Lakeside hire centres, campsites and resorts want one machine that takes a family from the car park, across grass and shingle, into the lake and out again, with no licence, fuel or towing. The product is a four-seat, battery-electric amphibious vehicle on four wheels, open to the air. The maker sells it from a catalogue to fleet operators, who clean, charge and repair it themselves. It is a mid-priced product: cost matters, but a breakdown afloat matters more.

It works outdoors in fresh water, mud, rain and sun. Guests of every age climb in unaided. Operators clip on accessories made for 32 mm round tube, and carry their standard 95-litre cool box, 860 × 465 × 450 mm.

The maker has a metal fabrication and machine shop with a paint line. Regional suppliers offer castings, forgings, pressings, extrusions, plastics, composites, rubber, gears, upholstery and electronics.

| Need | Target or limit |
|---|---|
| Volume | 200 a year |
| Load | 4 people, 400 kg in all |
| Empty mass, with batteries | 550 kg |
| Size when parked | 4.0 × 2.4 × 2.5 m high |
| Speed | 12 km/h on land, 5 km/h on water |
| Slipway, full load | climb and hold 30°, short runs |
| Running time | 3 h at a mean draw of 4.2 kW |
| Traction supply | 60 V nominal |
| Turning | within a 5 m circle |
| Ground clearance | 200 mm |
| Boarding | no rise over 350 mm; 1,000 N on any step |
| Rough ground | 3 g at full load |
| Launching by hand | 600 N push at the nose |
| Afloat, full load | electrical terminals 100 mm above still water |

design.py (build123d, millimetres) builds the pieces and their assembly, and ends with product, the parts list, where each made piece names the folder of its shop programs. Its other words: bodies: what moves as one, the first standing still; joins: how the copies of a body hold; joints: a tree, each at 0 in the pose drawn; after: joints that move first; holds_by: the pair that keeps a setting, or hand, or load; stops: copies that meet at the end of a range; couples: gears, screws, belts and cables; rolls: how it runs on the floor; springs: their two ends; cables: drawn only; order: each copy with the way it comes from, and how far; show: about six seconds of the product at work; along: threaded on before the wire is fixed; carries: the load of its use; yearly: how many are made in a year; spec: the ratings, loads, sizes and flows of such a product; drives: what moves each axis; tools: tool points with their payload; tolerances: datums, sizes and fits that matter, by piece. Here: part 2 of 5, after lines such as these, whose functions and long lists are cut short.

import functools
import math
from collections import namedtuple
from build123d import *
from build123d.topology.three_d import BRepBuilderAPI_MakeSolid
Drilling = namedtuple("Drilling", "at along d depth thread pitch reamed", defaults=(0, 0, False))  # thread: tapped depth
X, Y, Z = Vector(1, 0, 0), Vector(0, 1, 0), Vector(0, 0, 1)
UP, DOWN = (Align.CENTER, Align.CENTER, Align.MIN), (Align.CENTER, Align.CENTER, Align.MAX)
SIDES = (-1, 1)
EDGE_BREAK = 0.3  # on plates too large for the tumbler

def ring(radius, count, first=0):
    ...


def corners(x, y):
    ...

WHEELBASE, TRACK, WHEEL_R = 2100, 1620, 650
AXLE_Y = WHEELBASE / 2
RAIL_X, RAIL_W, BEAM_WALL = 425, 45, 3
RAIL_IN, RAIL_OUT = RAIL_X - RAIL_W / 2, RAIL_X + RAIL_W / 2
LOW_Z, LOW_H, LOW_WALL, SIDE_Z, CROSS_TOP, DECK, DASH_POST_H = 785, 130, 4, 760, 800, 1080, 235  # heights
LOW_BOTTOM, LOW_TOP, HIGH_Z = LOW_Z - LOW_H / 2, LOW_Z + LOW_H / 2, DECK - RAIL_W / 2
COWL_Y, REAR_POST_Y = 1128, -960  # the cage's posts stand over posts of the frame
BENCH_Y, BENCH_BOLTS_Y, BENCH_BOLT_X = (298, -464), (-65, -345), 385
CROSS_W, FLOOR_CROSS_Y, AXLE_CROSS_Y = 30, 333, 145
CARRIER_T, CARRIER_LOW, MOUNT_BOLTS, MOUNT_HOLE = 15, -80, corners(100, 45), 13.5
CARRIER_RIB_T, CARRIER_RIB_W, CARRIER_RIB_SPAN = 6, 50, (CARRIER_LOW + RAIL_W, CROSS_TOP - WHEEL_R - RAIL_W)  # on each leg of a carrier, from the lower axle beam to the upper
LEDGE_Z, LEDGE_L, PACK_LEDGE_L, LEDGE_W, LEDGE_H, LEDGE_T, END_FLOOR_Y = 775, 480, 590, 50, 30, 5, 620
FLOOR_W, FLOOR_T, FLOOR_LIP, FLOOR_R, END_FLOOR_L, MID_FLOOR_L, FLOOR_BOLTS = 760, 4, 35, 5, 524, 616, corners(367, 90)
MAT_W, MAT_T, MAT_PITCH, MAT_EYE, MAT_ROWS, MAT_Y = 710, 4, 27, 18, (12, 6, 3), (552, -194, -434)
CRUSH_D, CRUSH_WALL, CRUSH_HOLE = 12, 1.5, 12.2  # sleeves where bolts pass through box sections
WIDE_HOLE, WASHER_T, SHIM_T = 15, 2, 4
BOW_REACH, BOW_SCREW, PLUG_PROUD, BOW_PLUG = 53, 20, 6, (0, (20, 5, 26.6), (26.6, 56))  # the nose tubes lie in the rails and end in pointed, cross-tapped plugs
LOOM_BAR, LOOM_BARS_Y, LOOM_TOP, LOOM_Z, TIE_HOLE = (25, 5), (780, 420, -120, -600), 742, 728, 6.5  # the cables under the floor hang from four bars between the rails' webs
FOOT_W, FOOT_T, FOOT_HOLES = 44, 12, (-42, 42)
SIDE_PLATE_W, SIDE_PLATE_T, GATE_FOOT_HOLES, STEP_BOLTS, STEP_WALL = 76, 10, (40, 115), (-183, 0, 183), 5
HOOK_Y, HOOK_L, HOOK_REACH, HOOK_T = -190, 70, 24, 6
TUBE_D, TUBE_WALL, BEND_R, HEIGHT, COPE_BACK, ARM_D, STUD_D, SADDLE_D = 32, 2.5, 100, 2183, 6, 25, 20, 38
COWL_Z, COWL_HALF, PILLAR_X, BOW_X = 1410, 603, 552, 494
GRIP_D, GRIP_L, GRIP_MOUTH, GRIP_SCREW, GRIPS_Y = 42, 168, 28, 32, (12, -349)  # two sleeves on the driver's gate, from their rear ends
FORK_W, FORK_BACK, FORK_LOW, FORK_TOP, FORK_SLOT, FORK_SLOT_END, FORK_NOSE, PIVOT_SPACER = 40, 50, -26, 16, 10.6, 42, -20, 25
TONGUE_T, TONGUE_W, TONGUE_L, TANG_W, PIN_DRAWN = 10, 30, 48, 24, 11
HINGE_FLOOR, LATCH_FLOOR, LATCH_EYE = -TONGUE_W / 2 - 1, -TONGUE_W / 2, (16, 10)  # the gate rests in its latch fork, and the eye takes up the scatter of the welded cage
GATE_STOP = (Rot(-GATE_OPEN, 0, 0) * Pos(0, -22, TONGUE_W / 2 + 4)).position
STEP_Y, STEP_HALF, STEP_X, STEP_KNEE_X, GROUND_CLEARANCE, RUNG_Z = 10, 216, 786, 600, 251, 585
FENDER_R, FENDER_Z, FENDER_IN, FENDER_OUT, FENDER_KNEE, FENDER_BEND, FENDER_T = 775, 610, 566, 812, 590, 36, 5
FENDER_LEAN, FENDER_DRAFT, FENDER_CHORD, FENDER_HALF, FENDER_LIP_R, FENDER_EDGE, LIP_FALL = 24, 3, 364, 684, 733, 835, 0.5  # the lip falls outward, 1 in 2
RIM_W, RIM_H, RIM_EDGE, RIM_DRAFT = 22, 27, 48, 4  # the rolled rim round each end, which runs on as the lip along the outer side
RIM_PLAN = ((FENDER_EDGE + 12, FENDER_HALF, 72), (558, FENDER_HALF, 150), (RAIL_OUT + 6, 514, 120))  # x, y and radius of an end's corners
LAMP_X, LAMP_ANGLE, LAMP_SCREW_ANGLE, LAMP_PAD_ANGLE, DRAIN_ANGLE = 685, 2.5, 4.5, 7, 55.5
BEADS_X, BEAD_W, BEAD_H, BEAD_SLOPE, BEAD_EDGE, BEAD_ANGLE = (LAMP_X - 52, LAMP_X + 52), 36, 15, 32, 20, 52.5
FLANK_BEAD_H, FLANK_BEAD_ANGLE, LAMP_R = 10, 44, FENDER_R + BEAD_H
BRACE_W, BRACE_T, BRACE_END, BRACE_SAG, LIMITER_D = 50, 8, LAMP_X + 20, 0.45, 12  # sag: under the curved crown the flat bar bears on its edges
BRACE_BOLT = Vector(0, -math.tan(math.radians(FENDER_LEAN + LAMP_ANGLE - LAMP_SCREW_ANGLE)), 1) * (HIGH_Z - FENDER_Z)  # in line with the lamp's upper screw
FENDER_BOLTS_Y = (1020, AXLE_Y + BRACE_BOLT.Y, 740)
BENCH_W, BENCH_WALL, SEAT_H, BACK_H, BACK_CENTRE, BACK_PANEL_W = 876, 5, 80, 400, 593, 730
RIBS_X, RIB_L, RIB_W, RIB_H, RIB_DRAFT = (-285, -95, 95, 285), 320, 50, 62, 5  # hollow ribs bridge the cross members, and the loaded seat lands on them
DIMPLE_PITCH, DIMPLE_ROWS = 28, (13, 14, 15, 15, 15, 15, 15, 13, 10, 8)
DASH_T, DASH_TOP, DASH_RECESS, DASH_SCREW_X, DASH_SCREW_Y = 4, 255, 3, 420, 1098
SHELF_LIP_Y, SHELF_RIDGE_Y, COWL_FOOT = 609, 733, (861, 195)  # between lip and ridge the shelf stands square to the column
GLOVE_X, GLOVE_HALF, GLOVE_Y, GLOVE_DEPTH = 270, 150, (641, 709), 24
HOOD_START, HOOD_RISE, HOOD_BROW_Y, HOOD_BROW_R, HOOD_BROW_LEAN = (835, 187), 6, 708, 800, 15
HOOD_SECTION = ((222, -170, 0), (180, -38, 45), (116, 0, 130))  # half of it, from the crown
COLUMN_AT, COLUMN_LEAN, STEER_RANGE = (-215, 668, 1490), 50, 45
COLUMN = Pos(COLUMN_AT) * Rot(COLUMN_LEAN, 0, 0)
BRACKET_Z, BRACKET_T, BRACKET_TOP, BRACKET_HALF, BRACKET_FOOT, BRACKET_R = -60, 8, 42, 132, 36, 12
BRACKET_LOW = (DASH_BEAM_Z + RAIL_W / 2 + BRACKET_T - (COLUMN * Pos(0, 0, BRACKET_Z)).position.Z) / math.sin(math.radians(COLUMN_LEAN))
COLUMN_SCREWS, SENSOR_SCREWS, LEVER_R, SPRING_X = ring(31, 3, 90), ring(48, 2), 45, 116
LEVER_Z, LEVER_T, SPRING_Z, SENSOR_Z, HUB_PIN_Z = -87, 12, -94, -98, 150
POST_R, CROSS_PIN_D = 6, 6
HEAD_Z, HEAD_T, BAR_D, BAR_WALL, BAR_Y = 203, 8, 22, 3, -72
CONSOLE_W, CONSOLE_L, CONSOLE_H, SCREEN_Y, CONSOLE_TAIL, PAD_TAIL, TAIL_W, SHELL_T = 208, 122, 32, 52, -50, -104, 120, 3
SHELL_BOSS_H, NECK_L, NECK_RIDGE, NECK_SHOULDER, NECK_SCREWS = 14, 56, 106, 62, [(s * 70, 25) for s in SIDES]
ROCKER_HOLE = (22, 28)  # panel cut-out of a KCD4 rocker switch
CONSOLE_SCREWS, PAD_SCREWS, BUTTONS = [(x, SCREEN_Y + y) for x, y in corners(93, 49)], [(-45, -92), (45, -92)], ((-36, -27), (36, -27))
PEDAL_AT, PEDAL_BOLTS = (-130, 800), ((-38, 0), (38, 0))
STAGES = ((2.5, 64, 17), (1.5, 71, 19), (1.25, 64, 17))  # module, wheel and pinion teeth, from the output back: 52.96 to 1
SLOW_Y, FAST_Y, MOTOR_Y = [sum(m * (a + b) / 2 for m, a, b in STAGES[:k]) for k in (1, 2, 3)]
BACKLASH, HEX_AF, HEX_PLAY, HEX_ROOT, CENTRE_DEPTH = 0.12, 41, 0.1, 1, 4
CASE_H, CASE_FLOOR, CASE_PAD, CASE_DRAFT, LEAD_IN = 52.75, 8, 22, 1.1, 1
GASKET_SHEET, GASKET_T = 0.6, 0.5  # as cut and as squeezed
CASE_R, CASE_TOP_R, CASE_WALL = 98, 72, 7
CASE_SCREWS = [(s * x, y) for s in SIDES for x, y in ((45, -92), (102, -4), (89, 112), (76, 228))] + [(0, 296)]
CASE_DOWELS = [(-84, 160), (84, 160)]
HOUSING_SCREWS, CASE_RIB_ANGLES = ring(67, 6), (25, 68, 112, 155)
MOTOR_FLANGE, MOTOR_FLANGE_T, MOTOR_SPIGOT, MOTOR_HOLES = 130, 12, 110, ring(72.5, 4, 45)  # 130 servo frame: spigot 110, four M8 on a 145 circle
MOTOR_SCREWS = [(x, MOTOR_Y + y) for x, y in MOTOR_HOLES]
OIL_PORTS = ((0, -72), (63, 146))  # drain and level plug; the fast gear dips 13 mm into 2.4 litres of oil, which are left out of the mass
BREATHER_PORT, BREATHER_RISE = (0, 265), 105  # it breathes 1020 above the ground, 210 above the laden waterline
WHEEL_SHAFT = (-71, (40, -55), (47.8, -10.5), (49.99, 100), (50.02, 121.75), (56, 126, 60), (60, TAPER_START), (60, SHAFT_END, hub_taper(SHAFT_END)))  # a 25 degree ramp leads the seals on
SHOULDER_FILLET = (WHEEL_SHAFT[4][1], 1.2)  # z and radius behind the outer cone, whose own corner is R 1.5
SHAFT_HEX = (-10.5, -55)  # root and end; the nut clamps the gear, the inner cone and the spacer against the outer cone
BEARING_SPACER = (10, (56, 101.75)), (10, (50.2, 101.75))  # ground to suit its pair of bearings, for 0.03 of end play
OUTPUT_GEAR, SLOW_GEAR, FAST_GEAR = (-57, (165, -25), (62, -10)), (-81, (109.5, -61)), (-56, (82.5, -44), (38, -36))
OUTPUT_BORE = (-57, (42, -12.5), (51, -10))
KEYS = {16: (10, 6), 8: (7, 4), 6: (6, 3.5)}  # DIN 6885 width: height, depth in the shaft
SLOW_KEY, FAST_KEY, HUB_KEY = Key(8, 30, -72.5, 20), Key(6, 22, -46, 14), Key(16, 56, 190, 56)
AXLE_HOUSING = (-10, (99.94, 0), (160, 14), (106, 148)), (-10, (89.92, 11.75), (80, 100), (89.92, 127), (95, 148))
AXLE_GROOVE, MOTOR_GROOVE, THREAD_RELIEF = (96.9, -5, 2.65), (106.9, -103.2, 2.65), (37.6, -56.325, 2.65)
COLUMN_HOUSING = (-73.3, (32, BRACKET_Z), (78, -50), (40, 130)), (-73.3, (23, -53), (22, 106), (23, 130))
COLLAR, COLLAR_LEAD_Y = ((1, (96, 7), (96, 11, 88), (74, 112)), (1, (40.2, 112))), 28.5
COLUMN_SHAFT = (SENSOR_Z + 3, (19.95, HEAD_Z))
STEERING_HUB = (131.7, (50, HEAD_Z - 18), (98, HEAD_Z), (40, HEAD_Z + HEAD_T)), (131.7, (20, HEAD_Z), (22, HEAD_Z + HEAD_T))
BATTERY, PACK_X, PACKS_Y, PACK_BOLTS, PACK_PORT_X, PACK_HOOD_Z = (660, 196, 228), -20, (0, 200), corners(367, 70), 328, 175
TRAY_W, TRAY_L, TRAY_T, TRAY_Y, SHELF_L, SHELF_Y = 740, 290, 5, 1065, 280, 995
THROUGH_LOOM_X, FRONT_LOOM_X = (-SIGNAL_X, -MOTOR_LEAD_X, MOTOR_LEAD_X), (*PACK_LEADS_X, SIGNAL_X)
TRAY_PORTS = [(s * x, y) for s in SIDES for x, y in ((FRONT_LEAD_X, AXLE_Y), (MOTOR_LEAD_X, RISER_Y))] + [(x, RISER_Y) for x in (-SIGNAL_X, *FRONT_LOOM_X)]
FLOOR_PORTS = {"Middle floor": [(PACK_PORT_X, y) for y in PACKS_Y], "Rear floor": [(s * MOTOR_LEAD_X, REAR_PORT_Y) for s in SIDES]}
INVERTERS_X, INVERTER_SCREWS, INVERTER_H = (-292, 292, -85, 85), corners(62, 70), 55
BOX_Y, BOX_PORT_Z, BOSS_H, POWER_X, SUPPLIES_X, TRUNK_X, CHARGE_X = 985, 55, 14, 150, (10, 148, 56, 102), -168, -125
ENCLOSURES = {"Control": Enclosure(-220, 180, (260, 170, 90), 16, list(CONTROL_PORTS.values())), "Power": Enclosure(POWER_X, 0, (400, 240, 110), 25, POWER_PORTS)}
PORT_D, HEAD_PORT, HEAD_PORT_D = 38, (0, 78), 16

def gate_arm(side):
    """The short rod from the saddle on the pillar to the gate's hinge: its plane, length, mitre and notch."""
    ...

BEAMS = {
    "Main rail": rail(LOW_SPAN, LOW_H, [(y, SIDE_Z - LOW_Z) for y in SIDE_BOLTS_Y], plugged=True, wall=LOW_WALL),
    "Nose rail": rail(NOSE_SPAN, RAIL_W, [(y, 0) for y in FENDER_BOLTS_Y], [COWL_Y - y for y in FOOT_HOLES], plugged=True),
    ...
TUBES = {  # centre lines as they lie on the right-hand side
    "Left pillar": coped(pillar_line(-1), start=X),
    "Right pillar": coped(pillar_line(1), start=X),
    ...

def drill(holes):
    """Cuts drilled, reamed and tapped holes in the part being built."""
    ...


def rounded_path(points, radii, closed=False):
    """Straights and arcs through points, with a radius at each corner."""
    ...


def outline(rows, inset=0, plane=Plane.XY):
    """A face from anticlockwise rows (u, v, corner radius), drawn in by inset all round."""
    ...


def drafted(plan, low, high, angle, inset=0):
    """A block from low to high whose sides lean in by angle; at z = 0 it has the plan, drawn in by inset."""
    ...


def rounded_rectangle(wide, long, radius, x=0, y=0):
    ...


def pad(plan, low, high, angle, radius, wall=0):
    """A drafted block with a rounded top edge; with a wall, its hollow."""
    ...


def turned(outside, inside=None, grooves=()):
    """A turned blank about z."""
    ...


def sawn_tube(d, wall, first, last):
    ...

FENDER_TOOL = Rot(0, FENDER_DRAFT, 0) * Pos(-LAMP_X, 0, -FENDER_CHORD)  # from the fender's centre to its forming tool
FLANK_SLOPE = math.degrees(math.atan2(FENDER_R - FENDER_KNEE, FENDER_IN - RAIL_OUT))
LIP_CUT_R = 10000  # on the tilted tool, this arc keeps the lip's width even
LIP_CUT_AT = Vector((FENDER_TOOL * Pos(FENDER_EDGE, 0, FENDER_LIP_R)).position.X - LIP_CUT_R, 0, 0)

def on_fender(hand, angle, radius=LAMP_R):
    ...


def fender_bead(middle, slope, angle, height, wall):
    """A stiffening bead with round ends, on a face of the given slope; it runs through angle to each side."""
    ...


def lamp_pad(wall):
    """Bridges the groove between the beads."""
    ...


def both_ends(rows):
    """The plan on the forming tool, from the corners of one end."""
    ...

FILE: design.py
@functools.cache
def fender_body(wall=0):
    arch = [(RAIL_OUT, 200, 0), (FENDER_OUT + 75, 200, 0), (FENDER_OUT, FENDER_R, 24), (FENDER_IN, FENDER_R, FENDER_BEND), (RAIL_OUT, FENDER_KNEE, FENDER_BEND)]
    lip = [(FENDER_EDGE - 50, 200, 0), (FENDER_EDGE + 90, 200, 0), (FENDER_EDGE + 50, FENDER_LIP_R - 50 * LIP_FALL, 25), (FENDER_EDGE - 50, FENDER_LIP_R + 50 * LIP_FALL, 0)]
    end, start = FENDER_HALF - RIM_W, Plane.XZ.rotated((-72, 0, 0))
    ends = drafted(both_ends([(FENDER_OUT + 190, 200, 0), (FENDER_OUT - 6, end, 62), (FENDER_IN + 4, end, 150), (RAIL_OUT - 110, 300, 0)]), -30, 440, RIM_DRAFT, wall)
    rim = pad(both_ends(RIM_PLAN), -24, RIM_H, RIM_DRAFT, RIM_EDGE, wall)
    raised = [*[fender_bead((x, 0, FENDER_R), 0, BEAD_ANGLE, BEAD_H, wall) for x in BEADS_X], lamp_pad(wall),
              fender_bead(((RAIL_OUT + FENDER_IN) / 2, 0, (FENDER_KNEE + FENDER_R) / 2), FLANK_SLOPE, FLANK_BEAD_ANGLE, FLANK_BEAD_H, wall)]
    with BuildPart() as body:
        revolve(outline(arch, wall, start), Axis.X, 144)
        add(FENDER_TOOL.inverse() * ends, mode=Mode.INTERSECT)
        fillet([e for e in body.edges(Select.NEW) if e.center().Z > FENDER_CHORD], 16 - wall)
        revolve(outline(lip, wall, start), Axis.X, 144)
        if not wall:  # the sheet rounds the tool's corner at the root of the lip
            fillet([e for e in body.edges(Select.NEW) if e.center().Z > FENDER_CHORD], 3)
        for feature in (FENDER_TOOL.inverse() * rim, *raised):
            add(feature)
        with Locations(*[on_fender(s, DRAIN_ANGLE, FENDER_R - 4 - wall) for s in SIDES]):
            Cone(8 + 0.25 * wall, 19 + 0.25 * wall, 6, align=UP, mode=Mode.SUBTRACT)  # dimples round the end holes
    return FENDER_TOOL * body.part


def fender_holes(hand):
    spots = [(on_fender(hand, LAMP_ANGLE + a, LAMP_R + 1), d) for a, d in ((-LAMP_SCREW_ANGLE, 12), (0, 22), (LAMP_SCREW_ANGLE, 12))] + [(on_fender(s, DRAIN_ANGLE, FENDER_R - 3), 12) for s in SIDES]
    spots += [(Rot(-hand * FENDER_LEAN, 0, 0) * Pos(RAIL_OUT - 1, hand * (y - AXLE_Y), HIGH_Z - FENDER_Z) * Rot(0, -90, 0), LIMITER_D) for y in FENDER_BOLTS_Y]
    return [Drilling((FENDER_TOOL * p).position, -Plane(FENDER_TOOL * p).z_dir, d, 12) for p, d in spots]


@functools.cache
def make_right_fender():
    with BuildPart() as fender:
        add(fender_body())
        split(bisect_by=Plane.XY)
        add(fender_body(FENDER_T), mode=Mode.SUBTRACT)
        with Locations(LIP_CUT_AT):
            Cylinder(LIP_CUT_R, 2 * FENDER_R, rotation=(0, 0, 180), mode=Mode.INTERSECT)  # the cut through the lip opens the wheel arch
        drill(fender_holes(1))
    return fender.part


def make_left_fender():
    with BuildPart() as fender:
        mirror(make_right_fender(), Plane.XZ)
    return fender.part


def brace_line():
    """Corners and radii of the flat bar that follows the fender's inside, from the middle bolt to the screw in the crown."""
    inset, slope = FENDER_T + BRACE_T / 2, math.radians(FLANK_SLOPE)
    knee, crown = FENDER_KNEE - 1 - inset * math.tan(math.pi / 4 - slope / 2), FENDER_R - BRACE_SAG - inset
    line = [(RAIL_OUT + inset, BRACE_BOLT.length - 30), (RAIL_OUT + inset, knee), (FENDER_IN + inset * math.tan(slope / 2), crown),
            (BEADS_X[0] - 25, crown), (BEADS_X[0] + 10, crown + BEAD_H), (BRACE_END, crown + BEAD_H)]
    return [Vector(x, 0, z) for x, z in line], (FENDER_BEND - inset,) * 4


def brace_tie():
    """The seat of the tie that keeps a lamp's lead off the wheel; its barb lies in the bead of the fender's flank."""
    knee, crown = brace_line()[0][1:3]
    up = (crown - knee).cross(Y).normalized()
    return Plane((knee + crown - up * BRACE_T) / 2, x_dir=-Y, z_dir=up)


BRACE_TIE = brace_tie()
BRACE_HOLES = [Drilling((RAIL_OUT + FENDER_T, 0, BRACE_BOLT.length), X, 9, BRACE_T + 1), Drilling((LAMP_X, 0, LAMP_R - FENDER_T - BRACE_SAG), -Z, 6.6, BRACE_T + 1),
               Drilling(BRACE_TIE.origin, BRACE_TIE.z_dir, TIE_HOLE, BRACE_T + 1)]


def make_fender_brace():
    points, radii = brace_line()
    with BuildPart() as brace:
        with BuildSketch(Plane(points[0], x_dir=X)):
            Rectangle(BRACE_T, BRACE_W)
        sweep(path=rounded_path(points, radii))
        drill(BRACE_HOLES)
    return brace.part


# Benches

def bench_rib(wall):
    with BuildPart() as rib:
        with BuildSketch():
            SlotOverall(RIB_L + 2 * wall, RIB_W + 2 * wall, rotation=90)
        extrude(amount=RIB_H + wall, taper=RIB_DRAFT)
        fillet(rib.edges().group_by(Axis.Z)[-1], 8 + wall)
    return rib.part


@functools.cache
def bench_body(wall=0):
    rib = bench_rib(wall)
    section = [(500, 0, 0), (1086, 0, 40), (1080, BACK_H, 28), (1022, BACK_H, 28), (975, SEAT_H, 60), (500, SEAT_H, 0)]
    plan = [(-BENCH_W / 2, -600, 0), (BENCH_W / 2, -600, 0), (BENCH_W / 2, 0, 95), (-BENCH_W / 2, 0, 95)]
    raised = [(1050, 25, 0), (1075, 25, 0), (1098, 70, 30), (1093, BACK_H - 62, 30), (1072, BACK_H - 22, 0), (1050, BACK_H - 22, 0)]
    with BuildPart() as panel:  # the raised panel behind the backrest
        revolve(Pos(0, BACK_CENTRE, 0) * outline(raised, wall, Plane.XZ.rotated((0, 0, -140))), Axis((0, BACK_CENTRE, 0), Z), 100)
        for s in SIDES:
            split(bisect_by=Plane((s * BACK_PANEL_W / 2, -435, 0), z_dir=(s, -0.5, 0.04)).offset(-wall), keep=Keep.BOTTOM)
    with BuildPart() as body:
        revolve(Pos(0, BACK_CENTRE, 0) * outline(section, wall, Plane.XZ.rotated((0, 0, -140))), Axis((0, BACK_CENTRE, 0), Z), 100)
        extrude(outline(plan, wall, Plane.XY.offset(-10)), 500, dir=Z, mode=Mode.INTERSECT)
        rim = [e for e in body.edges() if abs((e @ 0.5).X) > BENCH_W / 2 - 60 or (e @ 0.5).Y > -20]
        fillet([e for e in rim if (e @ 0.5).Y < -120 or abs((e % 0.5).Z) < 0.5], 15 - wall)
        add(panel.part)
        with Locations(*[(x, sum(BENCH_BOLTS_Y) / 2) for x in RIBS_X]):
            add(rib, mode=Mode.SUBTRACT)
        fillet([e for w in body.faces().sort_by(Axis.Z)[0].inner_wires() for e in w.edges()], 8 - wall)
        with Locations(*[((k + 0.5) * DIMPLE_PITCH, -35 - row * DIMPLE_PITCH, SEAT_H - 1.6 - wall) for row, n in enumerate(DIMPLE_ROWS) for k in range(-n, n)]):
            Cone(2.5 + 0.25 * wall, 7 + 0.25 * wall, 2, align=UP, mode=Mode.SUBTRACT)
    return body.part


BENCH_HOLES = [Drilling((s * BENCH_BOLT_X, y, 0), Z, 12, 10) for y in BENCH_BOLTS_Y for s in SIDES]


def make_bench():
    with BuildPart() as bench:
        add(bench_body())
        add(bench_body(BENCH_WALL), mode=Mode.SUBTRACT)
        drill(BENCH_HOLES)
    return bench.part


# Dashboard, from its lower edge

DASH_COLUMN = Pos(0, 0, -COWL_Z) * COLUMN


def on_slope(y, depth=0):
    """A point of the side view on the shelf's steep face, or at a depth under it."""
    lean = math.radians(COLUMN_LEAN)
    return y, COLUMN_AT[2] - COWL_Z + (y - COLUMN_AT[1]) * math.tan(lean) - depth / math.cos(lean)


def dash_block(side_view, half, lean, radius, wall, rake=0.06):
    """A side view drawn across between raked ends that close in by lean toward the driver."""
    with BuildPart() as block:
        extrude(outline(side_view, wall, Plane.YZ), 700, both=True)
        for s in SIDES:
            split(bisect_by=Plane((s * half, 876, 0), z_dir=(s, -lean, rake)).offset(-wall), keep=Keep.BOTTOM)
        fillet([e for e in block.edges() if e.center().Z > -30 and abs(e.center().X) > 1], radius - wall)
    return block.part


def dash_hood(wall):
    """The round-shouldered hood over the column; it rises out of the shelf and ends in a hollow brow."""
    section = [*HOOD_SECTION, *[(-x, z, r) for x, z, r in HOOD_SECTION[::-1]]]
    with BuildPart() as hood:
        extrude(Pos(COLUMN_AT[0], *HOOD_START) * Rot(-HOOD_RISE, 0, 0) * outline(section, wall, Plane.XZ.offset(120)), 150, both=True)
        with Locations(Pos(COLUMN_AT[0], *on_slope(HOOD_BROW_Y)) * Rot(-HOOD_BROW_LEAN, 0, 0) * Pos(0, -HOOD_BROW_R, 0)):
            Cylinder(HOOD_BROW_R + wall, 500, mode=Mode.SUBTRACT)
        fillet(hood.edges(Select.NEW).sort_by(Axis.Z)[1:], 14 - wall)
    return hood.part


@functools.cache
def dash_body(wall=0):
    near, far = GLOVE_Y
    cowl = dash_block([(872, -40, 0), (1168, -40, 0), (1124, DASH_TOP, 20), (941, DASH_TOP, 20), (883, 215, 20)], 588, 0, 18, wall)
    slope = dash_block([(SHELF_LIP_Y - 4, -40, 0), (1000, -40, 0), (1000, 216, 14), (902, 216, 14), (*COWL_FOOT, 14), (*on_slope(SHELF_RIDGE_Y), 20), (*on_slope(SHELF_LIP_Y), 14)], 524, 0.08, 12, wall)
    tray = dash_block([(*on_slope(near + 18, GLOVE_DEPTH), 8), (*on_slope(far - 4, GLOVE_DEPTH), 8), (far + 6, 200, 8), (near - 36, 200, 8), (*on_slope(near - 36, -2 * GLOVE_DEPTH), 8)], GLOVE_HALF - 6, 0, 6, -wall, -0.1)
    ledges = [pad(rounded_rectangle(94, 70, 22, s * DASH_SCREW_X, SHELF_LIP_Y + 21), -30, 24, 20, 8, wall) for s in SIDES]
    hood = dash_hood(wall)
    with BuildPart() as shelf:
        add(slope)
        add(Pos(GLOVE_X, 0, 0) * tray, mode=Mode.SUBTRACT)
        fillet([e for f in shelf.faces() for w in f.inner_wires() for e in w.edges()], 8 - wall)
    with BuildPart() as body:
        add(cowl)
        add(shelf.part)
        fillet([e for e in body.edges(Select.NEW) if e.center().Z > 0], 5 + wall)
        for block in (hood, *ledges):
            add(block)
        for s in SIDES:  # recessed corners
            with BuildSketch(Plane((s * 550, 1140, DASH_TOP - DASH_RECESS - wall))):
                RectangleRounded(336 + 0.5 * wall, 186 + 0.5 * wall, 16 + 0.25 * wall)
            extrude(amount=8, taper=-63, mode=Mode.SUBTRACT)
    return body.part


DASH_HOLES = [Drilling((DASH_COLUMN * Pos(0, 0, 1)).position, -Plane(DASH_COLUMN).z_dir, 82, 8)] + [h for s in SIDES for h in (
    Drilling((s * DASH_SCREW_X, DASH_SCREW_Y, DASH_TOP), -Z, 9, 14), *[Drilling((s * x, 1066, DASH_TOP), -Z, 6, 8) for x in (319, 337)],
    Drilling((s * 595, COWL_Y, -1), X * -s, 34, 18), Drilling((s * BOW_X, 1170, -1), -Y, 34, 18), Drilling((s * PILLAR_X, 868, -1), Y, 34, 18))]


def make_dashboard():
    with BuildPart() as dash:
        add(dash_body())
        split(bisect_by=Plane.XY)
        add(dash_body(DASH_T), mode=Mode.SUBTRACT)
        drill(DASH_HOLES)
    return dash.part


# Chassis

def beam(name):
    b = BEAMS[name]
    with BuildPart() as part:
        with BuildSketch(Plane.XZ):
            RectangleRounded(b.wide, b.high, 1)
            Rectangle(b.wide - 2 * b.wall, b.high - 2 * b.wall, mode=Mode.SUBTRACT)
        extrude(amount=b.length / 2, both=True)
        drill(b.holes)
    return part.part


def make_main_rail():
    return beam("Main rail")


def make_nose_rail():
    return beam("Nose rail")


def make_seat_rail():
    return beam("Seat rail")


def make_tail_rail():
    return beam("Tail rail")


def make_frame_post():
    return beam("Frame post")


def make_dash_post():
    return beam("Dash post")


def make_cross_member():
    return beam("Cross member")


def make_axle_beam():
    return beam("Axle beam")


def make_centre_tie():
    return beam("Centre tie")


def make_lead_bar():
    return beam("Lead bar")


def make_dash_beam():
    return beam("Dash beam")


def make_rail_end():
    """Closes a main rail; the window passes the lower bow in front and drains the rail behind."""
    with BuildPart() as plate:
        with BuildSketch():
            RectangleRounded(RAIL_W, LOW_H, 1)
            with Locations((0, LOW_WALL - LOW_H / 2)):
                RectangleRounded(RAIL_W - 2 * LOW_WALL, TUBE_D + 8, 8, align=(Align.CENTER, Align.MIN), mode=Mode.SUBTRACT)
        extrude(amount=LOW_WALL)
    return plate.part


LEDGES = {name: (length, [Drilling((x - RAIL_IN, y, LEDGE_T), -Z, 9, 10) for x, y in sorted(set(bolts)) if x > 0]) for name, length, bolts in (
    ("Floor ledge", LEDGE_L, FLOOR_BOLTS), ("Pack ledge", PACK_LEDGE_L, [(x, s * (c + y)) for s in SIDES for c in PACKS_Y for x, y in PACK_BOLTS]))}  # drilled for either side


def angle_section(wide, high, wall, length, holes=()):
    with BuildPart() as angle:
        with BuildSketch(Plane.XZ):
            Rectangle(wide, wall, align=(Align.MAX, Align.MIN))
            Rectangle(wall, high, align=(Align.MAX, Align.MIN))
        extrude(amount=length / 2, both=True)
        drill(holes)
    return angle.part


def make_floor_ledge():
    return angle_section(LEDGE_W, LEDGE_H, LEDGE_T, *LEDGES["Floor ledge"])


def make_pack_ledge():
    return angle_section(LEDGE_W, LEDGE_H, LEDGE_T, *LEDGES["Pack ledge"])


HOOK = (HOOK_REACH + HOOK_T, LOW_TOP + HOOK_T - SIDE_Z - SIDE_PLATE_W / 2, HOOK_T, HOOK_L)


def make_step_hook():
    """Hangs the step on the rail while it is bolted."""
    return angle_section(*HOOK)


def make_drive_carrier():
    slot = AXLE_HOUSING[0][2][0] / 2 + 0.4  # locates the axle housing's flange
    half, top = AXLE_CROSS_Y + CROSS_W / 2, CROSS_TOP - WHEEL_R
    with BuildPart() as carrier:
        with BuildSketch():
            add(outline([(-half, CARRIER_LOW, 2), (half, CARRIER_LOW, 2), (half, top, 2), (-half, top, 2)]))
            Circle(slot, mode=Mode.SUBTRACT)
            Rectangle(2 * slot, 100, align=(Align.CENTER, Align.MAX), mode=Mode.SUBTRACT)
            with Locations(*MOUNT_BOLTS):
                Circle(MOUNT_HOLE / 2, mode=Mode.SUBTRACT)
        extrude(amount=CARRIER_T)
        chamfer([e for f in carrier.faces().filter_by(Plane.XY) for e in f.outer_wire().edges()], EDGE_BREAK)
    return carrier.part


def make_carrier_rib():
    low, high = CARRIER_RIB_SPAN
    with BuildPart() as rib:
        with BuildSketch(Plane.ZX.offset(low)):
            Rectangle(CARRIER_RIB_W, CARRIER_RIB_T)
        extrude(amount=high - low)
    return rib.part


FLOORS = {  # length, centre, holes as (x, y, diameter)
    "Front floor": (END_FLOOR_L, END_FLOOR_Y, [(x, y, 10) for x, y in FLOOR_BOLTS] + [(PEDAL_AT[0] + x, PEDAL_AT[1] + y - END_FLOOR_Y, 9) for x, y in PEDAL_BOLTS]),
    "Middle floor": (MID_FLOOR_L, 0, [(x, c + y, 10) for c in PACKS_Y for x, y in PACK_BOLTS] + [(x, y, PORT_D) for x, y in FLOOR_PORTS["Middle floor"]]),
    "Rear floor": (END_FLOOR_L, -END_FLOOR_Y, [(x, y, 10) for x, y in FLOOR_BOLTS] + [(x, y + END_FLOOR_Y, PORT_D) for x, y in FLOOR_PORTS["Rear floor"]]),
}


def floor_panel(name):
    length, _, holes = FLOORS[name]
    half = [(length / 2 - FLOOR_T, 0, FLOOR_R), (length / 2 - FLOOR_T, FLOOR_T - FLOOR_LIP, 0), (length / 2, FLOOR_T - FLOOR_LIP, 0), (length / 2, FLOOR_T, FLOOR_R + FLOOR_T)]
    with BuildPart() as panel:
        extrude(outline(half + [(-y, z, r) for y, z, r in half[::-1]], 0, Plane.YZ), FLOOR_W / 2, both=True)
        drill([Drilling((x, y, FLOOR_T), -Z, d, FLOOR_T + 1) for x, y, d in holes])
    return panel.part


def make_front_floor():
    return floor_panel("Front floor")


def make_middle_floor():
    return floor_panel("Middle floor")


def make_rear_floor():
    return floor_panel("Rear floor")


def mat(rows):
    """Draining rubber lattice with diamond eyes."""
    columns = MAT_W // MAT_PITCH
    eyes = [(i * MAT_PITCH / 2, j * MAT_PITCH / 2) for j in range(1 - rows, rows) for i in range(2 - columns, columns - 1) if (i + j) % 2]
    with BuildPart() as part:
        rim = outline([(x, y, 6) for x, y in [corners(MAT_W / 2, rows * MAT_PITCH / 2 + 3)[k] for k in (0, 2, 3, 1)]]).outer_wire()
        extrude(Face(rim, [Wire.make_polygon([(x + u, y + v) for u, v in ring(MAT_EYE / 2, 4)]) for x, y in eyes]), MAT_T, dir=Z, clean=False)
    return part.part


def make_front_mat():
    return mat(MAT_ROWS[0])


def make_middle_mat():
    return mat(MAT_ROWS[1])


def make_rear_mat():
    return mat(MAT_ROWS[2])


def make_crush_sleeve():
    return sawn_tube(CRUSH_D, CRUSH_WALL, 0, RAIL_W)


LOOM_HOLES = [Drilling((x, 0, LOOM_BAR[1] / 2), -Z, TIE_HOLE, LOOM_BAR[1] + 1) for x in THROUGH_LOOM_X + FRONT_LOOM_X]


def make_cable_bar():
    with BuildPart() as bar:
        Box(2 * RAIL_IN, *LOOM_BAR)
        drill(LOOM_HOLES)
    return bar.part


def flange_screws(box):
    return corners(box.size[0] / 2 + 10, box.size[1] / 2 - 25)


TRAY_SCREWS = [(c + x, AXLE_Y + y) for c in INVERTERS_X for x, y in INVERTER_SCREWS]
SHELF_SCREWS = [(box.x + x, BOX_Y + y) for box in ENCLOSURES.values() for x, y in flange_screws(box)]
TRAY_HOLES, SHELF_HOLES = [[Drilling((x, y - middle, TRAY_T), -Z, 5, 11, 8) for x, y in screws] for screws, middle in ((TRAY_SCREWS, TRAY_Y), (SHELF_SCREWS, SHELF_Y))]


def make_equipment_tray():
    with BuildPart() as tray:
        with BuildSketch():
            RectangleRounded(TRAY_W, TRAY_L, 10)
            with Locations(*[(x, y - TRAY_Y) for x, y in TRAY_PORTS]):
                Circle(PORT_D / 2, mode=Mode.SUBTRACT)
        extrude(amount=TRAY_T)
        drill(TRAY_HOLES)
    return tray.part


def make_equipment_shelf():
    with BuildPart() as shelf:
        with BuildSketch():
            RectangleRounded(TRAY_W, SHELF_L, 10)
            with Locations(*[(x, y - SHELF_Y) for x, y in TRAY_SCREWS]):
                Circle(7, mode=Mode.SUBTRACT)  # for the driver of the inverters' screws
        extrude(amount=TRAY_T)
        drill(SHELF_HOLES)
    return shelf.part


# Cage, steps and gates

def tube_holes(name):
    return [h._replace(at=Vector(h.at) - TUBES[name].points[0]) for h in TUBES[name].holes]


def tube(name):
    """A tube about the first point of its centre line."""
    t = TUBES[name]
    points = [p - t.points[0] for p in t.points]
    with BuildPart() as part:
        with BuildSketch(Plane((0, 0, 0), z_dir=points[1])):
            Circle(t.d / 2)
            if t.wall:
                Circle(t.d / 2 - t.wall, mode=Mode.SUBTRACT)
        sweep(path=rounded_path(points, t.radii))
        drill(tube_holes(name))
    return part.part


def make_left_pillar():
    return tube("Left pillar")


def make_right_pillar():
    return tube("Right pillar")


def make_roof_rail():
    return tube("Roof rail")


def make_roof_bar():
    return tube("Roof bar")


def make_rear_bar():
    return tube("Rear bar")


def make_rear_post():
    return tube("Rear post")


def make_rear_stay():
    return tube("Rear stay")


def make_box_hoop():
    return tube("Box hoop")


def make_hoop_bar():
    return tube("Hoop bar")


def make_cowl_bar():
    return tube("Cowl bar")


def make_front_post():
    return tube("Front post")


def make_top_bow():
    return tube("Top bow")


def make_middle_bow():
    return tube("Middle bow")


def make_bumper_bow():
    return tube("Bumper bow")


def make_lower_bow():
    return tube("Lower bow")


def make_nose_strut():
    return tube("Nose strut")


def make_side_rail():
    return tube("Side rail")


def make_gate_rail():
    return tube("Gate rail")


def make_gate_loop():
    return tube("Gate loop")


def make_gate_bar():
    return tube("Gate bar")


GRIP_HOLES = [Drilling((0, GRIP_SCREW, GRIP_D / 2), -Z, 4.5, 8)]


def grip_section():
    with BuildSketch() as section:
        Circle(GRIP_D / 2)
        Circle(TUBE_D / 2, mode=Mode.SUBTRACT)
        Polygon((0, 0), *[(s * GRIP_MOUTH * 2, -2 * math.sqrt(TUBE_D ** 2 - GRIP_MOUTH ** 2)) for s in SIDES], align=None, mode=Mode.SUBTRACT)
    return section.sketch.face()


def make_gate_sleeve():
    """A rubber hand grip that is pushed over the coated rail."""
    section = Plane.XZ.location * grip_section()
    with BuildPart() as grip:
        extrude(section, GRIP_L, dir=Y)
        drill(GRIP_HOLES)
    return grip.part


def make_side_step():
    return tube("Side step")


def make_step_rung():
    return tube("Step rung")


def make_grab_bar():
    return tube("Grab bar")


def make_handlebar():
    return tube("Handlebar")


def make_left_gate_post():
    return tube("Left gate post")


def make_right_gate_post():
    return tube("Right gate post")


def hinge_arm(side):
    _, length, mitre, notch = gate_arm(side)
    with BuildPart() as arm:
        with BuildSketch(Plane.XY.offset(COPE_BACK)):
            Circle(ARM_D / 2)
        extrude(amount=length + 20)
        split(bisect_by=Plane((0, 0, length), z_dir=(-math.tan(math.radians(mitre)), 0, 1)), keep=Keep.BOTTOM)
        drill([notch])
    return arm.part


def make_left_hinge_arm():
    return hinge_arm(-1)


def make_right_hinge_arm():
    return hinge_arm(1)


STUD_TOP = Vector(0, DASH_SCREW_Y - COWL_Y, DASH_TOP - DASH_RECESS - DASH_T)  # from the cowl bar; the stud leans back and its end is cut level
STUD_LEAN = STUD_TOP.get_angle(Z)
STUD_END = Plane((0, 0, STUD_TOP.length), z_dir=Z.rotate(Axis.X, -STUD_LEAN))
STUD_HOLES = [Drilling((-30, 0, 0), X, TUBE_D, 60), Drilling(STUD_END.origin, -STUD_END.z_dir, 8, 21, 17)]


def make_dash_stud():
    with BuildPart() as stud:
        with BuildSketch(Plane.XY.offset(STUD_D / 2)):
            Circle(STUD_D / 2)
        extrude(amount=STUD_TOP.length)
        split(bisect_by=STUD_END, keep=Keep.BOTTOM)
        drill(STUD_HOLES)
    return stud.part


BOW_PLUG_HOLES = [Drilling((BOW_PLUG[2][0] / 2, 0, PLUG_PROUD + BOW_REACH - BOW_SCREW), -X, 8, 32, 30)]


def make_bow_plug():
    with BuildPart() as plug:
        add(turned(BOW_PLUG))
        drill(BOW_PLUG_HOLES)
    return plug.part


def strap(first, last, holes, vents=(), hole_d=WIDE_HOLE, wide=SIDE_PLATE_W, thick=SIDE_PLATE_T):
    with BuildPart() as plate:
        with BuildSketch():
            with Locations((0, (first + last) / 2)):
                RectangleRounded(wide, last - first, 8)
            for y in (*holes, *vents):
                with Locations((0, y)):
                    Circle(hole_d / 2 if y in holes else 6, mode=Mode.SUBTRACT)
        extrude(amount=thick)
    return plate.part


def make_post_foot():
    return strap(FOOT_HOLES[0] - 20, FOOT_HOLES[1] + 20, FOOT_HOLES, [0], wide=FOOT_W, thick=FOOT_T)


def make_gate_foot():
    return strap(-GATE_FOOT_HOLES[1] - 20, 21, [-y for y in GATE_FOOT_HOLES], [0])


def make_gate_shim():
    """Of the sheet that fills the gap; the middle size is drawn."""
    return strap(-GATE_FOOT_HOLES[1] - 20, 21, [-y for y in GATE_FOOT_HOLES], thick=SHIM_T)


def make_step_plate():
    return strap(-STEP_HALF - 21, STEP_HALF + 21, STEP_BOLTS, [-STEP_HALF, STEP_HALF], hole_d=9.5)


LATCH_HOLES = [Drilling((FORK_W / 2, 0, 0), -X, 16, FORK_W + 7, FORK_W + 4, 1.5)]
HINGE_HOLES = [Drilling((FORK_W / 2, 0, 0), -X, 8.2, FORK_W + 1), Drilling((FORK_W / 2, GATE_STOP.Y, GATE_STOP.Z), -X, 8, FORK_W + 2, reamed=True)]


def fork_block(holes, floor):
    with BuildPart() as fork:
        with Locations((0, FORK_NOSE, FORK_LOW)):
            Box(FORK_W, FORK_BACK - FORK_NOSE, FORK_TOP - FORK_LOW, align=(Align.CENTER, Align.MIN, Align.MIN))
        fillet(fork.edges().filter_by(Axis.Z).group_by(Axis.Y)[0], 10)
        with BuildSketch(Plane.XY.offset(floor)):
            SlotOverall(2 * FORK_SLOT_END, FORK_SLOT, rotation=90)
        extrude(amount=50, mode=Mode.SUBTRACT)
        drill(holes)
    return fork.part


def make_hinge_fork():
    return fork_block(HINGE_HOLES, HINGE_FLOOR)


def make_latch_fork():
    return fork_block(LATCH_HOLES, LATCH_FLOOR)


def tongue_blank():
    """A round-nosed blade; its tang goes into the gate rail as far as the shoulders."""
    with BuildPart() as blank:
        with BuildSketch():
            Circle(TONGUE_W / 2)
            Rectangle(TONGUE_L, TONGUE_W, align=(Align.MIN, Align.CENTER))
            Rectangle(2 * TONGUE_L, TANG_W, align=(Align.MIN, Align.CENTER))
        extrude(amount=TONGUE_T)
    return blank.part


TONGUE_HOLES = [Drilling((0, 0, TONGUE_T), -Z, 8.2, 13)]


def make_gate_tongue():
    with BuildPart() as tongue:
        add(tongue_blank())
        drill(TONGUE_HOLES)
    return tongue.part


def make_latch_tongue():
    with BuildPart() as tongue:
        add(tongue_blank())
        with BuildSketch():
            SlotOverall(*LATCH_EYE)
        extrude(amount=TONGUE_T, mode=Mode.SUBTRACT)
    return tongue.part


# Steering

BRACKET_HOLES = [Drilling((x, y, BRACKET_T), -Z, 4, 13, 10.5) for x, y in SENSOR_SCREWS] + [Drilling((s * SPRING_X, -LEVER_R, BRACKET_T), -Z, 2 * POST_R, 12, reamed=True) for s in SIDES]


def bracket_face(low):
    """The column bracket's outline down to low; the ends of the curved slot are the steering stops."""
    with BuildSketch() as face:
        add(outline([(-BRACKET_HALF, low, 0), (BRACKET_HALF, low, 0), (BRACKET_HALF, -28, 10), (50, BRACKET_TOP, 10), (-50, BRACKET_TOP, 10), (-BRACKET_HALF, -28, 10)]))
        Circle(16.2, mode=Mode.SUBTRACT)
        with Locations(*COLUMN_SCREWS):
            Circle(3.3, mode=Mode.SUBTRACT)
        reach = STEER_RANGE - math.degrees(0.5 / LEVER_R)
        SlotArc(Edge.make_circle(LEVER_R, start_angle=270 - reach, end_angle=270 + reach), 2 * POST_R + 1, mode=Mode.SUBTRACT)
    return face.sketch.face()


def make_column_bracket():
    lean = math.radians(COLUMN_LEAN)
    toe = (BRACKET_LOW - BRACKET_FOOT * math.cos(lean), BRACKET_T + BRACKET_FOOT * math.sin(lean))
    side = [(BRACKET_TOP + 1, 0, 0), (BRACKET_TOP + 1, BRACKET_T, 0), (BRACKET_LOW, BRACKET_T, BRACKET_R), (*toe, 0),
            (toe[0] - BRACKET_T * math.sin(lean), toe[1] - BRACKET_T * math.cos(lean), 0), (BRACKET_LOW - BRACKET_T * math.tan(lean / 2), 0, BRACKET_R + BRACKET_T)]
    face = bracket_face(-200)
    with BuildPart() as bracket:
        extrude(outline(side, 0, Plane.YZ), BRACKET_HALF + 1, both=True)
        extrude(face, 50, both=True, mode=Mode.INTERSECT)
        drill(BRACKET_HOLES)
    return bracket.part


COLUMN_HOUSING_HOLES = [Drilling((x, y, BRACKET_Z), Z, 6, 17, 13) for x, y in COLUMN_SCREWS]
COLUMN_SHAFT_HOLES = [Drilling((10, 0, z), -X, CROSS_PIN_D, 23) for z in (LEVER_Z + LEVER_T / 2, HUB_PIN_Z)] + [Drilling((0, 0, COLUMN_SHAFT[0]), Z, 6.1, 3)]
STEERING_HUB_HOLES = [Drilling((25, 0, HUB_PIN_Z), -X, CROSS_PIN_D, 25), Drilling((-25, 0, HUB_PIN_Z), X, CROSS_PIN_D, 25)]
LEVER_HOLES = [Drilling((0, 0, LEVER_T), -Z, 20, 16, reamed=True), Drilling((0, -LEVER_R, LEVER_T), -Z, 2 * POST_R, 16, reamed=True), Drilling((18, 0, LEVER_T / 2), -X, CROSS_PIN_D, 38)]


def make_column_housing():
    with BuildPart() as housing:
        add(turned(*COLUMN_HOUSING))
        drill(COLUMN_HOUSING_HOLES)
    return housing.part


def make_column_shaft():
    with BuildPart() as shaft:
        add(turned(COLUMN_SHAFT))
        drill(COLUMN_SHAFT_HOLES)
    return shaft.part


def make_steering_hub():
    with BuildPart() as hub:
        add(turned(*STEERING_HUB))
        drill(STEERING_HUB_HOLES)
    return hub.part


def make_steering_lever():
    with BuildPart() as lever:
        extrude(outline([(-14, -LEVER_R - 14, 12), (14, -LEVER_R - 14, 12), (18, -8, 20), (18, 18, 12), (-18, 18, 12), (-18, -8, 20)]), LEVER_T, dir=Z)
        drill(LEVER_HOLES)
    return lever.part


def head_plan(tail):
    low, high = SCREEN_Y - CONSOLE_L / 2, SCREEN_Y + CONSOLE_L / 2
    half = [(TAIL_W / 2, tail, 7), (TAIL_W / 2, low, 2), (CONSOLE_W / 2, low, 14), (CONSOLE_W / 2, high, 14)]
    return half + [(-x, y, r) for x, y, r in half[::-1]]


HEAD_HOLES = [Drilling((x, y, HEAD_T), -Z, 4.8, HEAD_T + 1) for x, y in CONSOLE_SCREWS + PAD_SCREWS] + [Drilling((x, y, HEAD_T), -Z, 4, HEAD_T + 5, HEAD_T + 2) for x, y in NECK_SCREWS]


def make_head_plate():
    with BuildPart() as plate:
        with BuildSketch():
            add(outline(head_plan(PAD_TAIL)))
            Circle(20.2, mode=Mode.SUBTRACT)
            with Locations(HEAD_PORT):
                Circle(HEAD_PORT_D / 2, mode=Mode.SUBTRACT)  # cable way
        extrude(amount=HEAD_T)
        drill(HEAD_HOLES)
    return plate.part


def screw_bosses(places):
    """Cored bosses for tapping screws, under the roof of the shell being built."""
    with Locations(*[(x, y, CONSOLE_H - SHELL_T) for x, y in places]):
        Cone(4, 4.2, SHELL_BOSS_H, align=DOWN)
        Cone(1.7, 1.55, SHELL_BOSS_H, align=DOWN, mode=Mode.SUBTRACT)


def console_body(wall=0):
    case = pad(head_plan(CONSOLE_TAIL), 0, CONSOLE_H, 1.5, 4.5, wall)
    ridge = pad(rounded_rectangle(18, 32, 8, 0, BUTTONS[0][1]), -6, 5, 3, 4.5, wall)  # between the two switches
    with BuildPart() as body:
        add([case, Pos(0, 0, CONSOLE_H) * ridge])
    return body.part


def make_console():
    with BuildPart() as console:
        add(console_body())
        add(console_body(SHELL_T), mode=Mode.SUBTRACT)
        screw_bosses(CONSOLE_SCREWS)
        with BuildSketch(Plane.XY.offset(CONSOLE_H)):
            with Locations((0, SCREEN_Y)):
                RectangleRounded(155, 87, 2)  # 7-inch screen
                with GridLocations(178, 20, 2, 4):
                    Circle(4.5)
            with Locations(BUTTONS[0]):
                Circle(8.2)
            with Locations(BUTTONS[1]):
                Rectangle(*ROCKER_HOLE)
        extrude(amount=-SHELL_T, mode=Mode.SUBTRACT)
    return console.part


def neck_body(wall=0):
    """From the back of the head plate down the column; its gabled roof keeps rain off the lead."""
    half = TAIL_W / 2
    gable = pad([(-half, -half, 45), (half, -half, 45), (half, NECK_SHOULDER, 10), (0, NECK_RIDGE, 10), (-half, NECK_SHOULDER, 10)], 0, NECK_L, 3, 4.5, wall)
    ears = drafted(rounded_rectangle(2 * NECK_SCREWS[1][0] + 20, 20, 8, 0, NECK_SCREWS[1][1]), 0, SHELL_T, 3)
    with BuildPart() as body:
        add([gable] if wall else [gable, ears])
    return body.part


def make_console_neck():
    with BuildPart() as neck:
        add(neck_body())
        add(neck_body(SHELL_T), mode=Mode.SUBTRACT)
        with BuildSketch():
            with Locations((0, 14)):
                Circle(43)  # passes the hub and the lead
            with Locations(*NECK_SCREWS):
                Circle(2.4)
        extrude(amount=NECK_L, mode=Mode.SUBTRACT)
    return neck.part

def bar_pad_body(wall=0):
    front = CONSOLE_TAIL - 1
    return pad(rounded_rectangle(TAIL_W, front - PAD_TAIL, 7, 0, (front + PAD_TAIL) / 2), 0, CONSOLE_H, 3, 4.5, wall)


def make_bar_pad():
    clear = BAR_D / 2 + 1
    notch = [(BAR_Y - clear - 1, -1, 0), (BAR_Y + clear + 1, -1, 0), (BAR_Y + clear - 0.5, BAR_D + 1, 10), (BAR_Y - clear + 0.5, BAR_D + 1, 10)]
    with BuildPart() as cover:
        add(bar_pad_body())
        add(bar_pad_body(SHELL_T), mode=Mode.SUBTRACT)
        extrude(outline(notch, 0, Plane.YZ), TAIL_W, both=True, mode=Mode.SUBTRACT)
        screw_bosses(PAD_SCREWS)
    return cover.part


COLLAR_HOLES = [Drilling((0, COLLAR_LEAD_Y, z), way, 12, 58) for z, way in ((COLLAR[0][0], Z), (COLLAR[0][-1][1], -Z))]  # from both ends; they pass the console lead's M8 plug


def make_column_collar():
    with BuildPart() as collar:
        add(turned(*COLLAR))
        drill(COLLAR_HOLES)
    return collar.part


# Wheel drive

def case_plan(inset=0, lobes=()):
    low, high = CASE_R - inset, CASE_TOP_R - inset
    sin = (low - high) / MOTOR_Y
    (x0, y0), (x1, y1) = [(r * math.sqrt(1 - sin * sin), y + r * sin) for r, y in ((low, 0), (high, MOTOR_Y))]
    with BuildSketch() as plan:
        with BuildLine():
            ThreePointArc((-x0, y0), (0, -low), (x0, y0))
            Line((x0, y0), (x1, y1))
            ThreePointArc((x1, y1), (0, MOTOR_Y + high), (-x1, y1))
            Line((-x1, y1), (-x0, y0))
        make_face()
        for x, y, r in lobes:
            with Locations((x, y)):
                Circle(r)
        if lobes:
            fillet([v for v in plan.vertices() if any(abs(math.hypot(v.X - x, v.Y - y) - r) < 0.001 < x + r - v.X for x, y, r in lobes)], 5)
    return plan.sketch.face()


JOINT_LOBES = ([(x, y, 9) for x, y in CASE_SCREWS + CASE_DOWELS] + [(x, y, 10) for x, y in MOTOR_SCREWS]
               + [(x, MOTOR_Y + y, 4.5) for a in CASE_RIB_ANGLES for x, y in ring(CASE_TOP_R + 1, 1, a)])  # bosses, and the cooling ribs between them
LAY_BORES = [(SLOW_Y, 52, CASE_PAD, 6.8, True), (SLOW_Y, 44, 6.8, 5.5, False), (FAST_Y, 40, CASE_PAD, 9.8, True), (FAST_Y, 33, 9.8, 9, False)]
CASES = {  # lobes; pads as (y, radius, height); bores as (y, diameter, z of the mouth, z of the far end, whether it is a seat); drilled holes
    "Outer case": (JOINT_LOBES + [(x, y, 15) for x, y in MOUNT_BOLTS], [(0, 78, CASE_PAD), (SLOW_Y, 42, CASE_PAD), (FAST_Y, 31, CASE_PAD)],
                   [(0, 100, 0, CASE_PAD, True), *LAY_BORES],
                   [Drilling((x, y, 0), Z, 12, 29, 23) for x, y in MOUNT_BOLTS] + [Drilling((x, y, 0), Z, 8, 17, 13) for x, y in HOUSING_SCREWS]
                   + [Drilling((x, y, CASE_H), -Z, 6, 18, 14) for x, y in CASE_SCREWS] + [Drilling((x, y, CASE_H), -Z, 6, 11, reamed=True) for x, y in CASE_DOWELS]
                   + [Drilling((*BREATHER_PORT, 0), Z, 12, 16, 12, 1.5)]),
    "Inner case": (JOINT_LOBES, [(MOTOR_Y, 88, CASE_PAD), (SLOW_Y, 38, CASE_PAD)],
                   [(MOTOR_Y, MOTOR_SPIGOT, 0, 6, True), (MOTOR_Y, 40, 6, CASE_PAD + 1, False), *LAY_BORES],
                   [Drilling((x, y, CASE_H), -Z, 6.6, CASE_H + 1) for x, y in CASE_SCREWS] + [Drilling((x, y, 0), Z, 8, 17.5, 15.5) for x, y in MOTOR_SCREWS]
                   + [Drilling((x, y, 0), Z, 12, 16, 12, 1.5) for x, y in OIL_PORTS] + [Drilling((x, y, CASE_H), -Z, 6.03, 11, reamed=True) for x, y in CASE_DOWELS]),
}


def case_casting(name, stock=0):
    """A gear case half as cast, back on z = 0, with stock on its back and joint faces."""
    lobes, pads, _, _ = CASES[name]
    rim, hollow, joint = case_plan(lobes=lobes), case_plan(CASE_WALL), Pos(0, 0, CASE_H) * Rot(0, 180, 0)
    slope = math.tan(math.radians(CASE_DRAFT))
    with BuildPart() as room:
        add(joint * extrude(hollow, CASE_H - CASE_FLOOR, taper=1.5 * CASE_DRAFT, mode=Mode.PRIVATE))
        fillet(room.edges().group_by(Axis.Z)[0], 3)
        for y, r, h in pads:
            with Locations((0, y, 0)):
                Cone(r + 3 * slope * h, r, h, align=UP, mode=Mode.SUBTRACT)
    with BuildPart() as casting:
        extrude(joint * rim, CASE_H + stock)
        draft([f for f in casting.faces() if abs(f.normal_at().Z) < 0.1], Plane.XY.offset(CASE_H), CASE_DRAFT)
        add(room.part, mode=Mode.SUBTRACT)
        if stock:
            extrude(joint * (rim - hollow), stock, dir=Z)
    return casting.part


def case_half(name):
    _, _, bores, holes = CASES[name]
    with BuildPart() as half:
        add(case_casting(name))
        for y, d, mouth, end, seat in bores:
            with Locations(Plane((0, y, mouth), x_dir=X, z_dir=(0, 0, end - mouth))):
                Cylinder(d / 2, abs(end - mouth), align=UP, mode=Mode.SUBTRACT)
                if seat:
                    Cone(d / 2 + LEAD_IN, d / 2, LEAD_IN, align=UP, mode=Mode.SUBTRACT)
        drill(holes)
    return half.part


def make_outer_case():
    return case_half("Outer case")


def make_inner_case():
    return case_half("Inner case")


def make_case_gasket():
    rim, hollow = case_plan(lobes=JOINT_LOBES), case_plan(CASE_WALL)
    with BuildPart() as gasket:
        with BuildSketch():
            add(rim)
            add(hollow, mode=Mode.SUBTRACT)
            with Locations(*CASE_SCREWS, *CASE_DOWELS):
                Circle(3.4, mode=Mode.SUBTRACT)
        extrude(amount=GASKET_SHEET)
    return gasket.part


AXLE_HOUSING_HOLES = [Drilling((x, y, 0), Z, 9, 16) for x, y in HOUSING_SCREWS]


def make_axle_housing():
    with BuildPart() as housing:
        add(turned(*AXLE_HOUSING, [AXLE_GROOVE]))
        drill(AXLE_HOUSING_HOLES)
    return housing.part


def make_bearing_spacer():
    return turned(*BEARING_SPACER)


def cut_teeth(module, teeth, low, high):
    """Hobs 20 degree involute teeth in the part being built, one tooth on +x."""
    pitch, angle = module * teeth / 2, math.radians(20)
    base, root, tip = pitch * math.cos(angle), pitch - 1.25 * module, pitch + 1.1 * module
    involute = lambda r: math.tan(math.acos(min(base / r, 1))) - math.acos(min(base / r, 1))
    half_gap = lambda r: (math.pi * module / 2 + BACKLASH / 2) / (2 * pitch) - involute(pitch) + involute(r)
    at = lambda r, a: Vector(r * math.cos(a), r * math.sin(a), low)
    start = max(base, root + 0.38 * module)
    foot = 0.12 * module / root
    edges = [Edge.make_line(at(root, -foot), at(root, foot)), Edge.make_three_point_arc(at(tip, -half_gap(tip)), at(tip, 0), at(tip, half_gap(tip)))]
    for s in SIDES:
        edges.append(Edge.make_three_point_arc(*[at(r, s * half_gap(r)) for r in (start, pitch, tip)]))
        edges.append(Edge.make_tangent_arc(at(root, s * foot), Y * s, at(start, s * half_gap(start))))
    gap = Solid.extrude(Face(Wire(edges)), Z * (high - low))
    add([gap.rotate(Axis.Z, (k + 0.5) * 360 / teeth) for k in range(teeth)], mode=Mode.SUBTRACT)


def cut_centre_hole(z):
    with Locations((0, 0, z)):
        Cone(CENTRE_DEPTH * math.tan(math.radians(30)), 0, CENTRE_DEPTH, align=UP, mode=Mode.SUBTRACT)


def key_seat(key):
    """The floor of a key's seat in its shaft."""
    return Plane((key.shaft / 2 - KEYS[key.width][1], 0, key.z), x_dir=Z, z_dir=X).location


def key_outline(key):
    with BuildSketch() as slot:
        SlotOverall(key.length, key.width)
    return slot.sketch.face()


def cut_keyseat(key):
    extrude(key_seat(key) * key_outline(key), key.width, dir=X, mode=Mode.SUBTRACT)


def keyway_reach(key):
    height, depth = KEYS[key.width]
    return key.shaft / 2 + height - depth + 0.3


def cut_keyway(key):
    with Locations((0, 0, key.z)):
        Box(keyway_reach(key), key.width, 100, align=(Align.MIN, Align.CENTER, Align.CENTER), mode=Mode.SUBTRACT)


OUTPUT_GEAR_HOLES = [Drilling((x, y, OUTPUT_GEAR[0]), Z, 25, 34) for x, y in ring(52, 9)]
SLOW_GEAR_HOLES = [Drilling((x, y, SLOW_GEAR[0]), Z, 16, 22) for x, y in ring(35, 6, 30)]


def make_output_gear():
    with BuildPart() as gear:
        add(turned(OUTPUT_GEAR, OUTPUT_BORE))
        with BuildSketch():
            RegularPolygon((HEX_AF + HEX_PLAY) / 2, 6, major_radius=False)
        extrude(amount=-60, mode=Mode.SUBTRACT)
        drill(OUTPUT_GEAR_HOLES)
        cut_teeth(*STAGES[0][:2], -58, -24)
    return gear.part


def make_slow_gear():
    with BuildPart() as gear:
        add(turned(SLOW_GEAR, (SLOW_GEAR[0], (SLOW_KEY[1], SLOW_GEAR[-1][1]))))
        cut_keyway(SLOW_KEY)
        drill(SLOW_GEAR_HOLES)
        cut_teeth(*STAGES[1][:2], -82, -60)
    return gear.part


def make_fast_gear():
    with BuildPart() as gear:
        add(turned(FAST_GEAR, (FAST_GEAR[0], (FAST_KEY[1], FAST_GEAR[-1][1]))))
        cut_keyway(FAST_KEY)
        cut_teeth(*STAGES[2][:2], -57, -43)
    return gear.part


def hexagon_waste(root, end):
    """What a bull-nosed mill takes off round a hexagon."""
    with BuildPart() as waste:
        with BuildSketch(Plane.XY.offset(root)):
            Circle(HEX_AF)
            RegularPolygon(HEX_AF / 2, 6, major_radius=False, mode=Mode.SUBTRACT)
        extrude(amount=end - root)
        fillet([e for e in waste.edges().filter_by(GeomType.LINE) if abs(e.center().Z - root) < 0.01], HEX_ROOT)
    return waste.part


def make_wheel_shaft():
    waste, (shoulder, radius) = hexagon_waste(*SHAFT_HEX), SHOULDER_FILLET
    with BuildPart() as shaft:
        add(turned(WHEEL_SHAFT, None, [THREAD_RELIEF]))
        fillet(shaft.edges().filter_by(GeomType.CIRCLE).filter_by_position(Axis.Z, shoulder - 0.01, shoulder + 0.01).sort_by(SortBy.RADIUS)[0], radius)
        add(waste, mode=Mode.SUBTRACT)
        cut_keyseat(HUB_KEY)
        drill([HUB_BOLT_HOLE])
        cut_centre_hole(WHEEL_SHAFT[0])
    return shaft.part
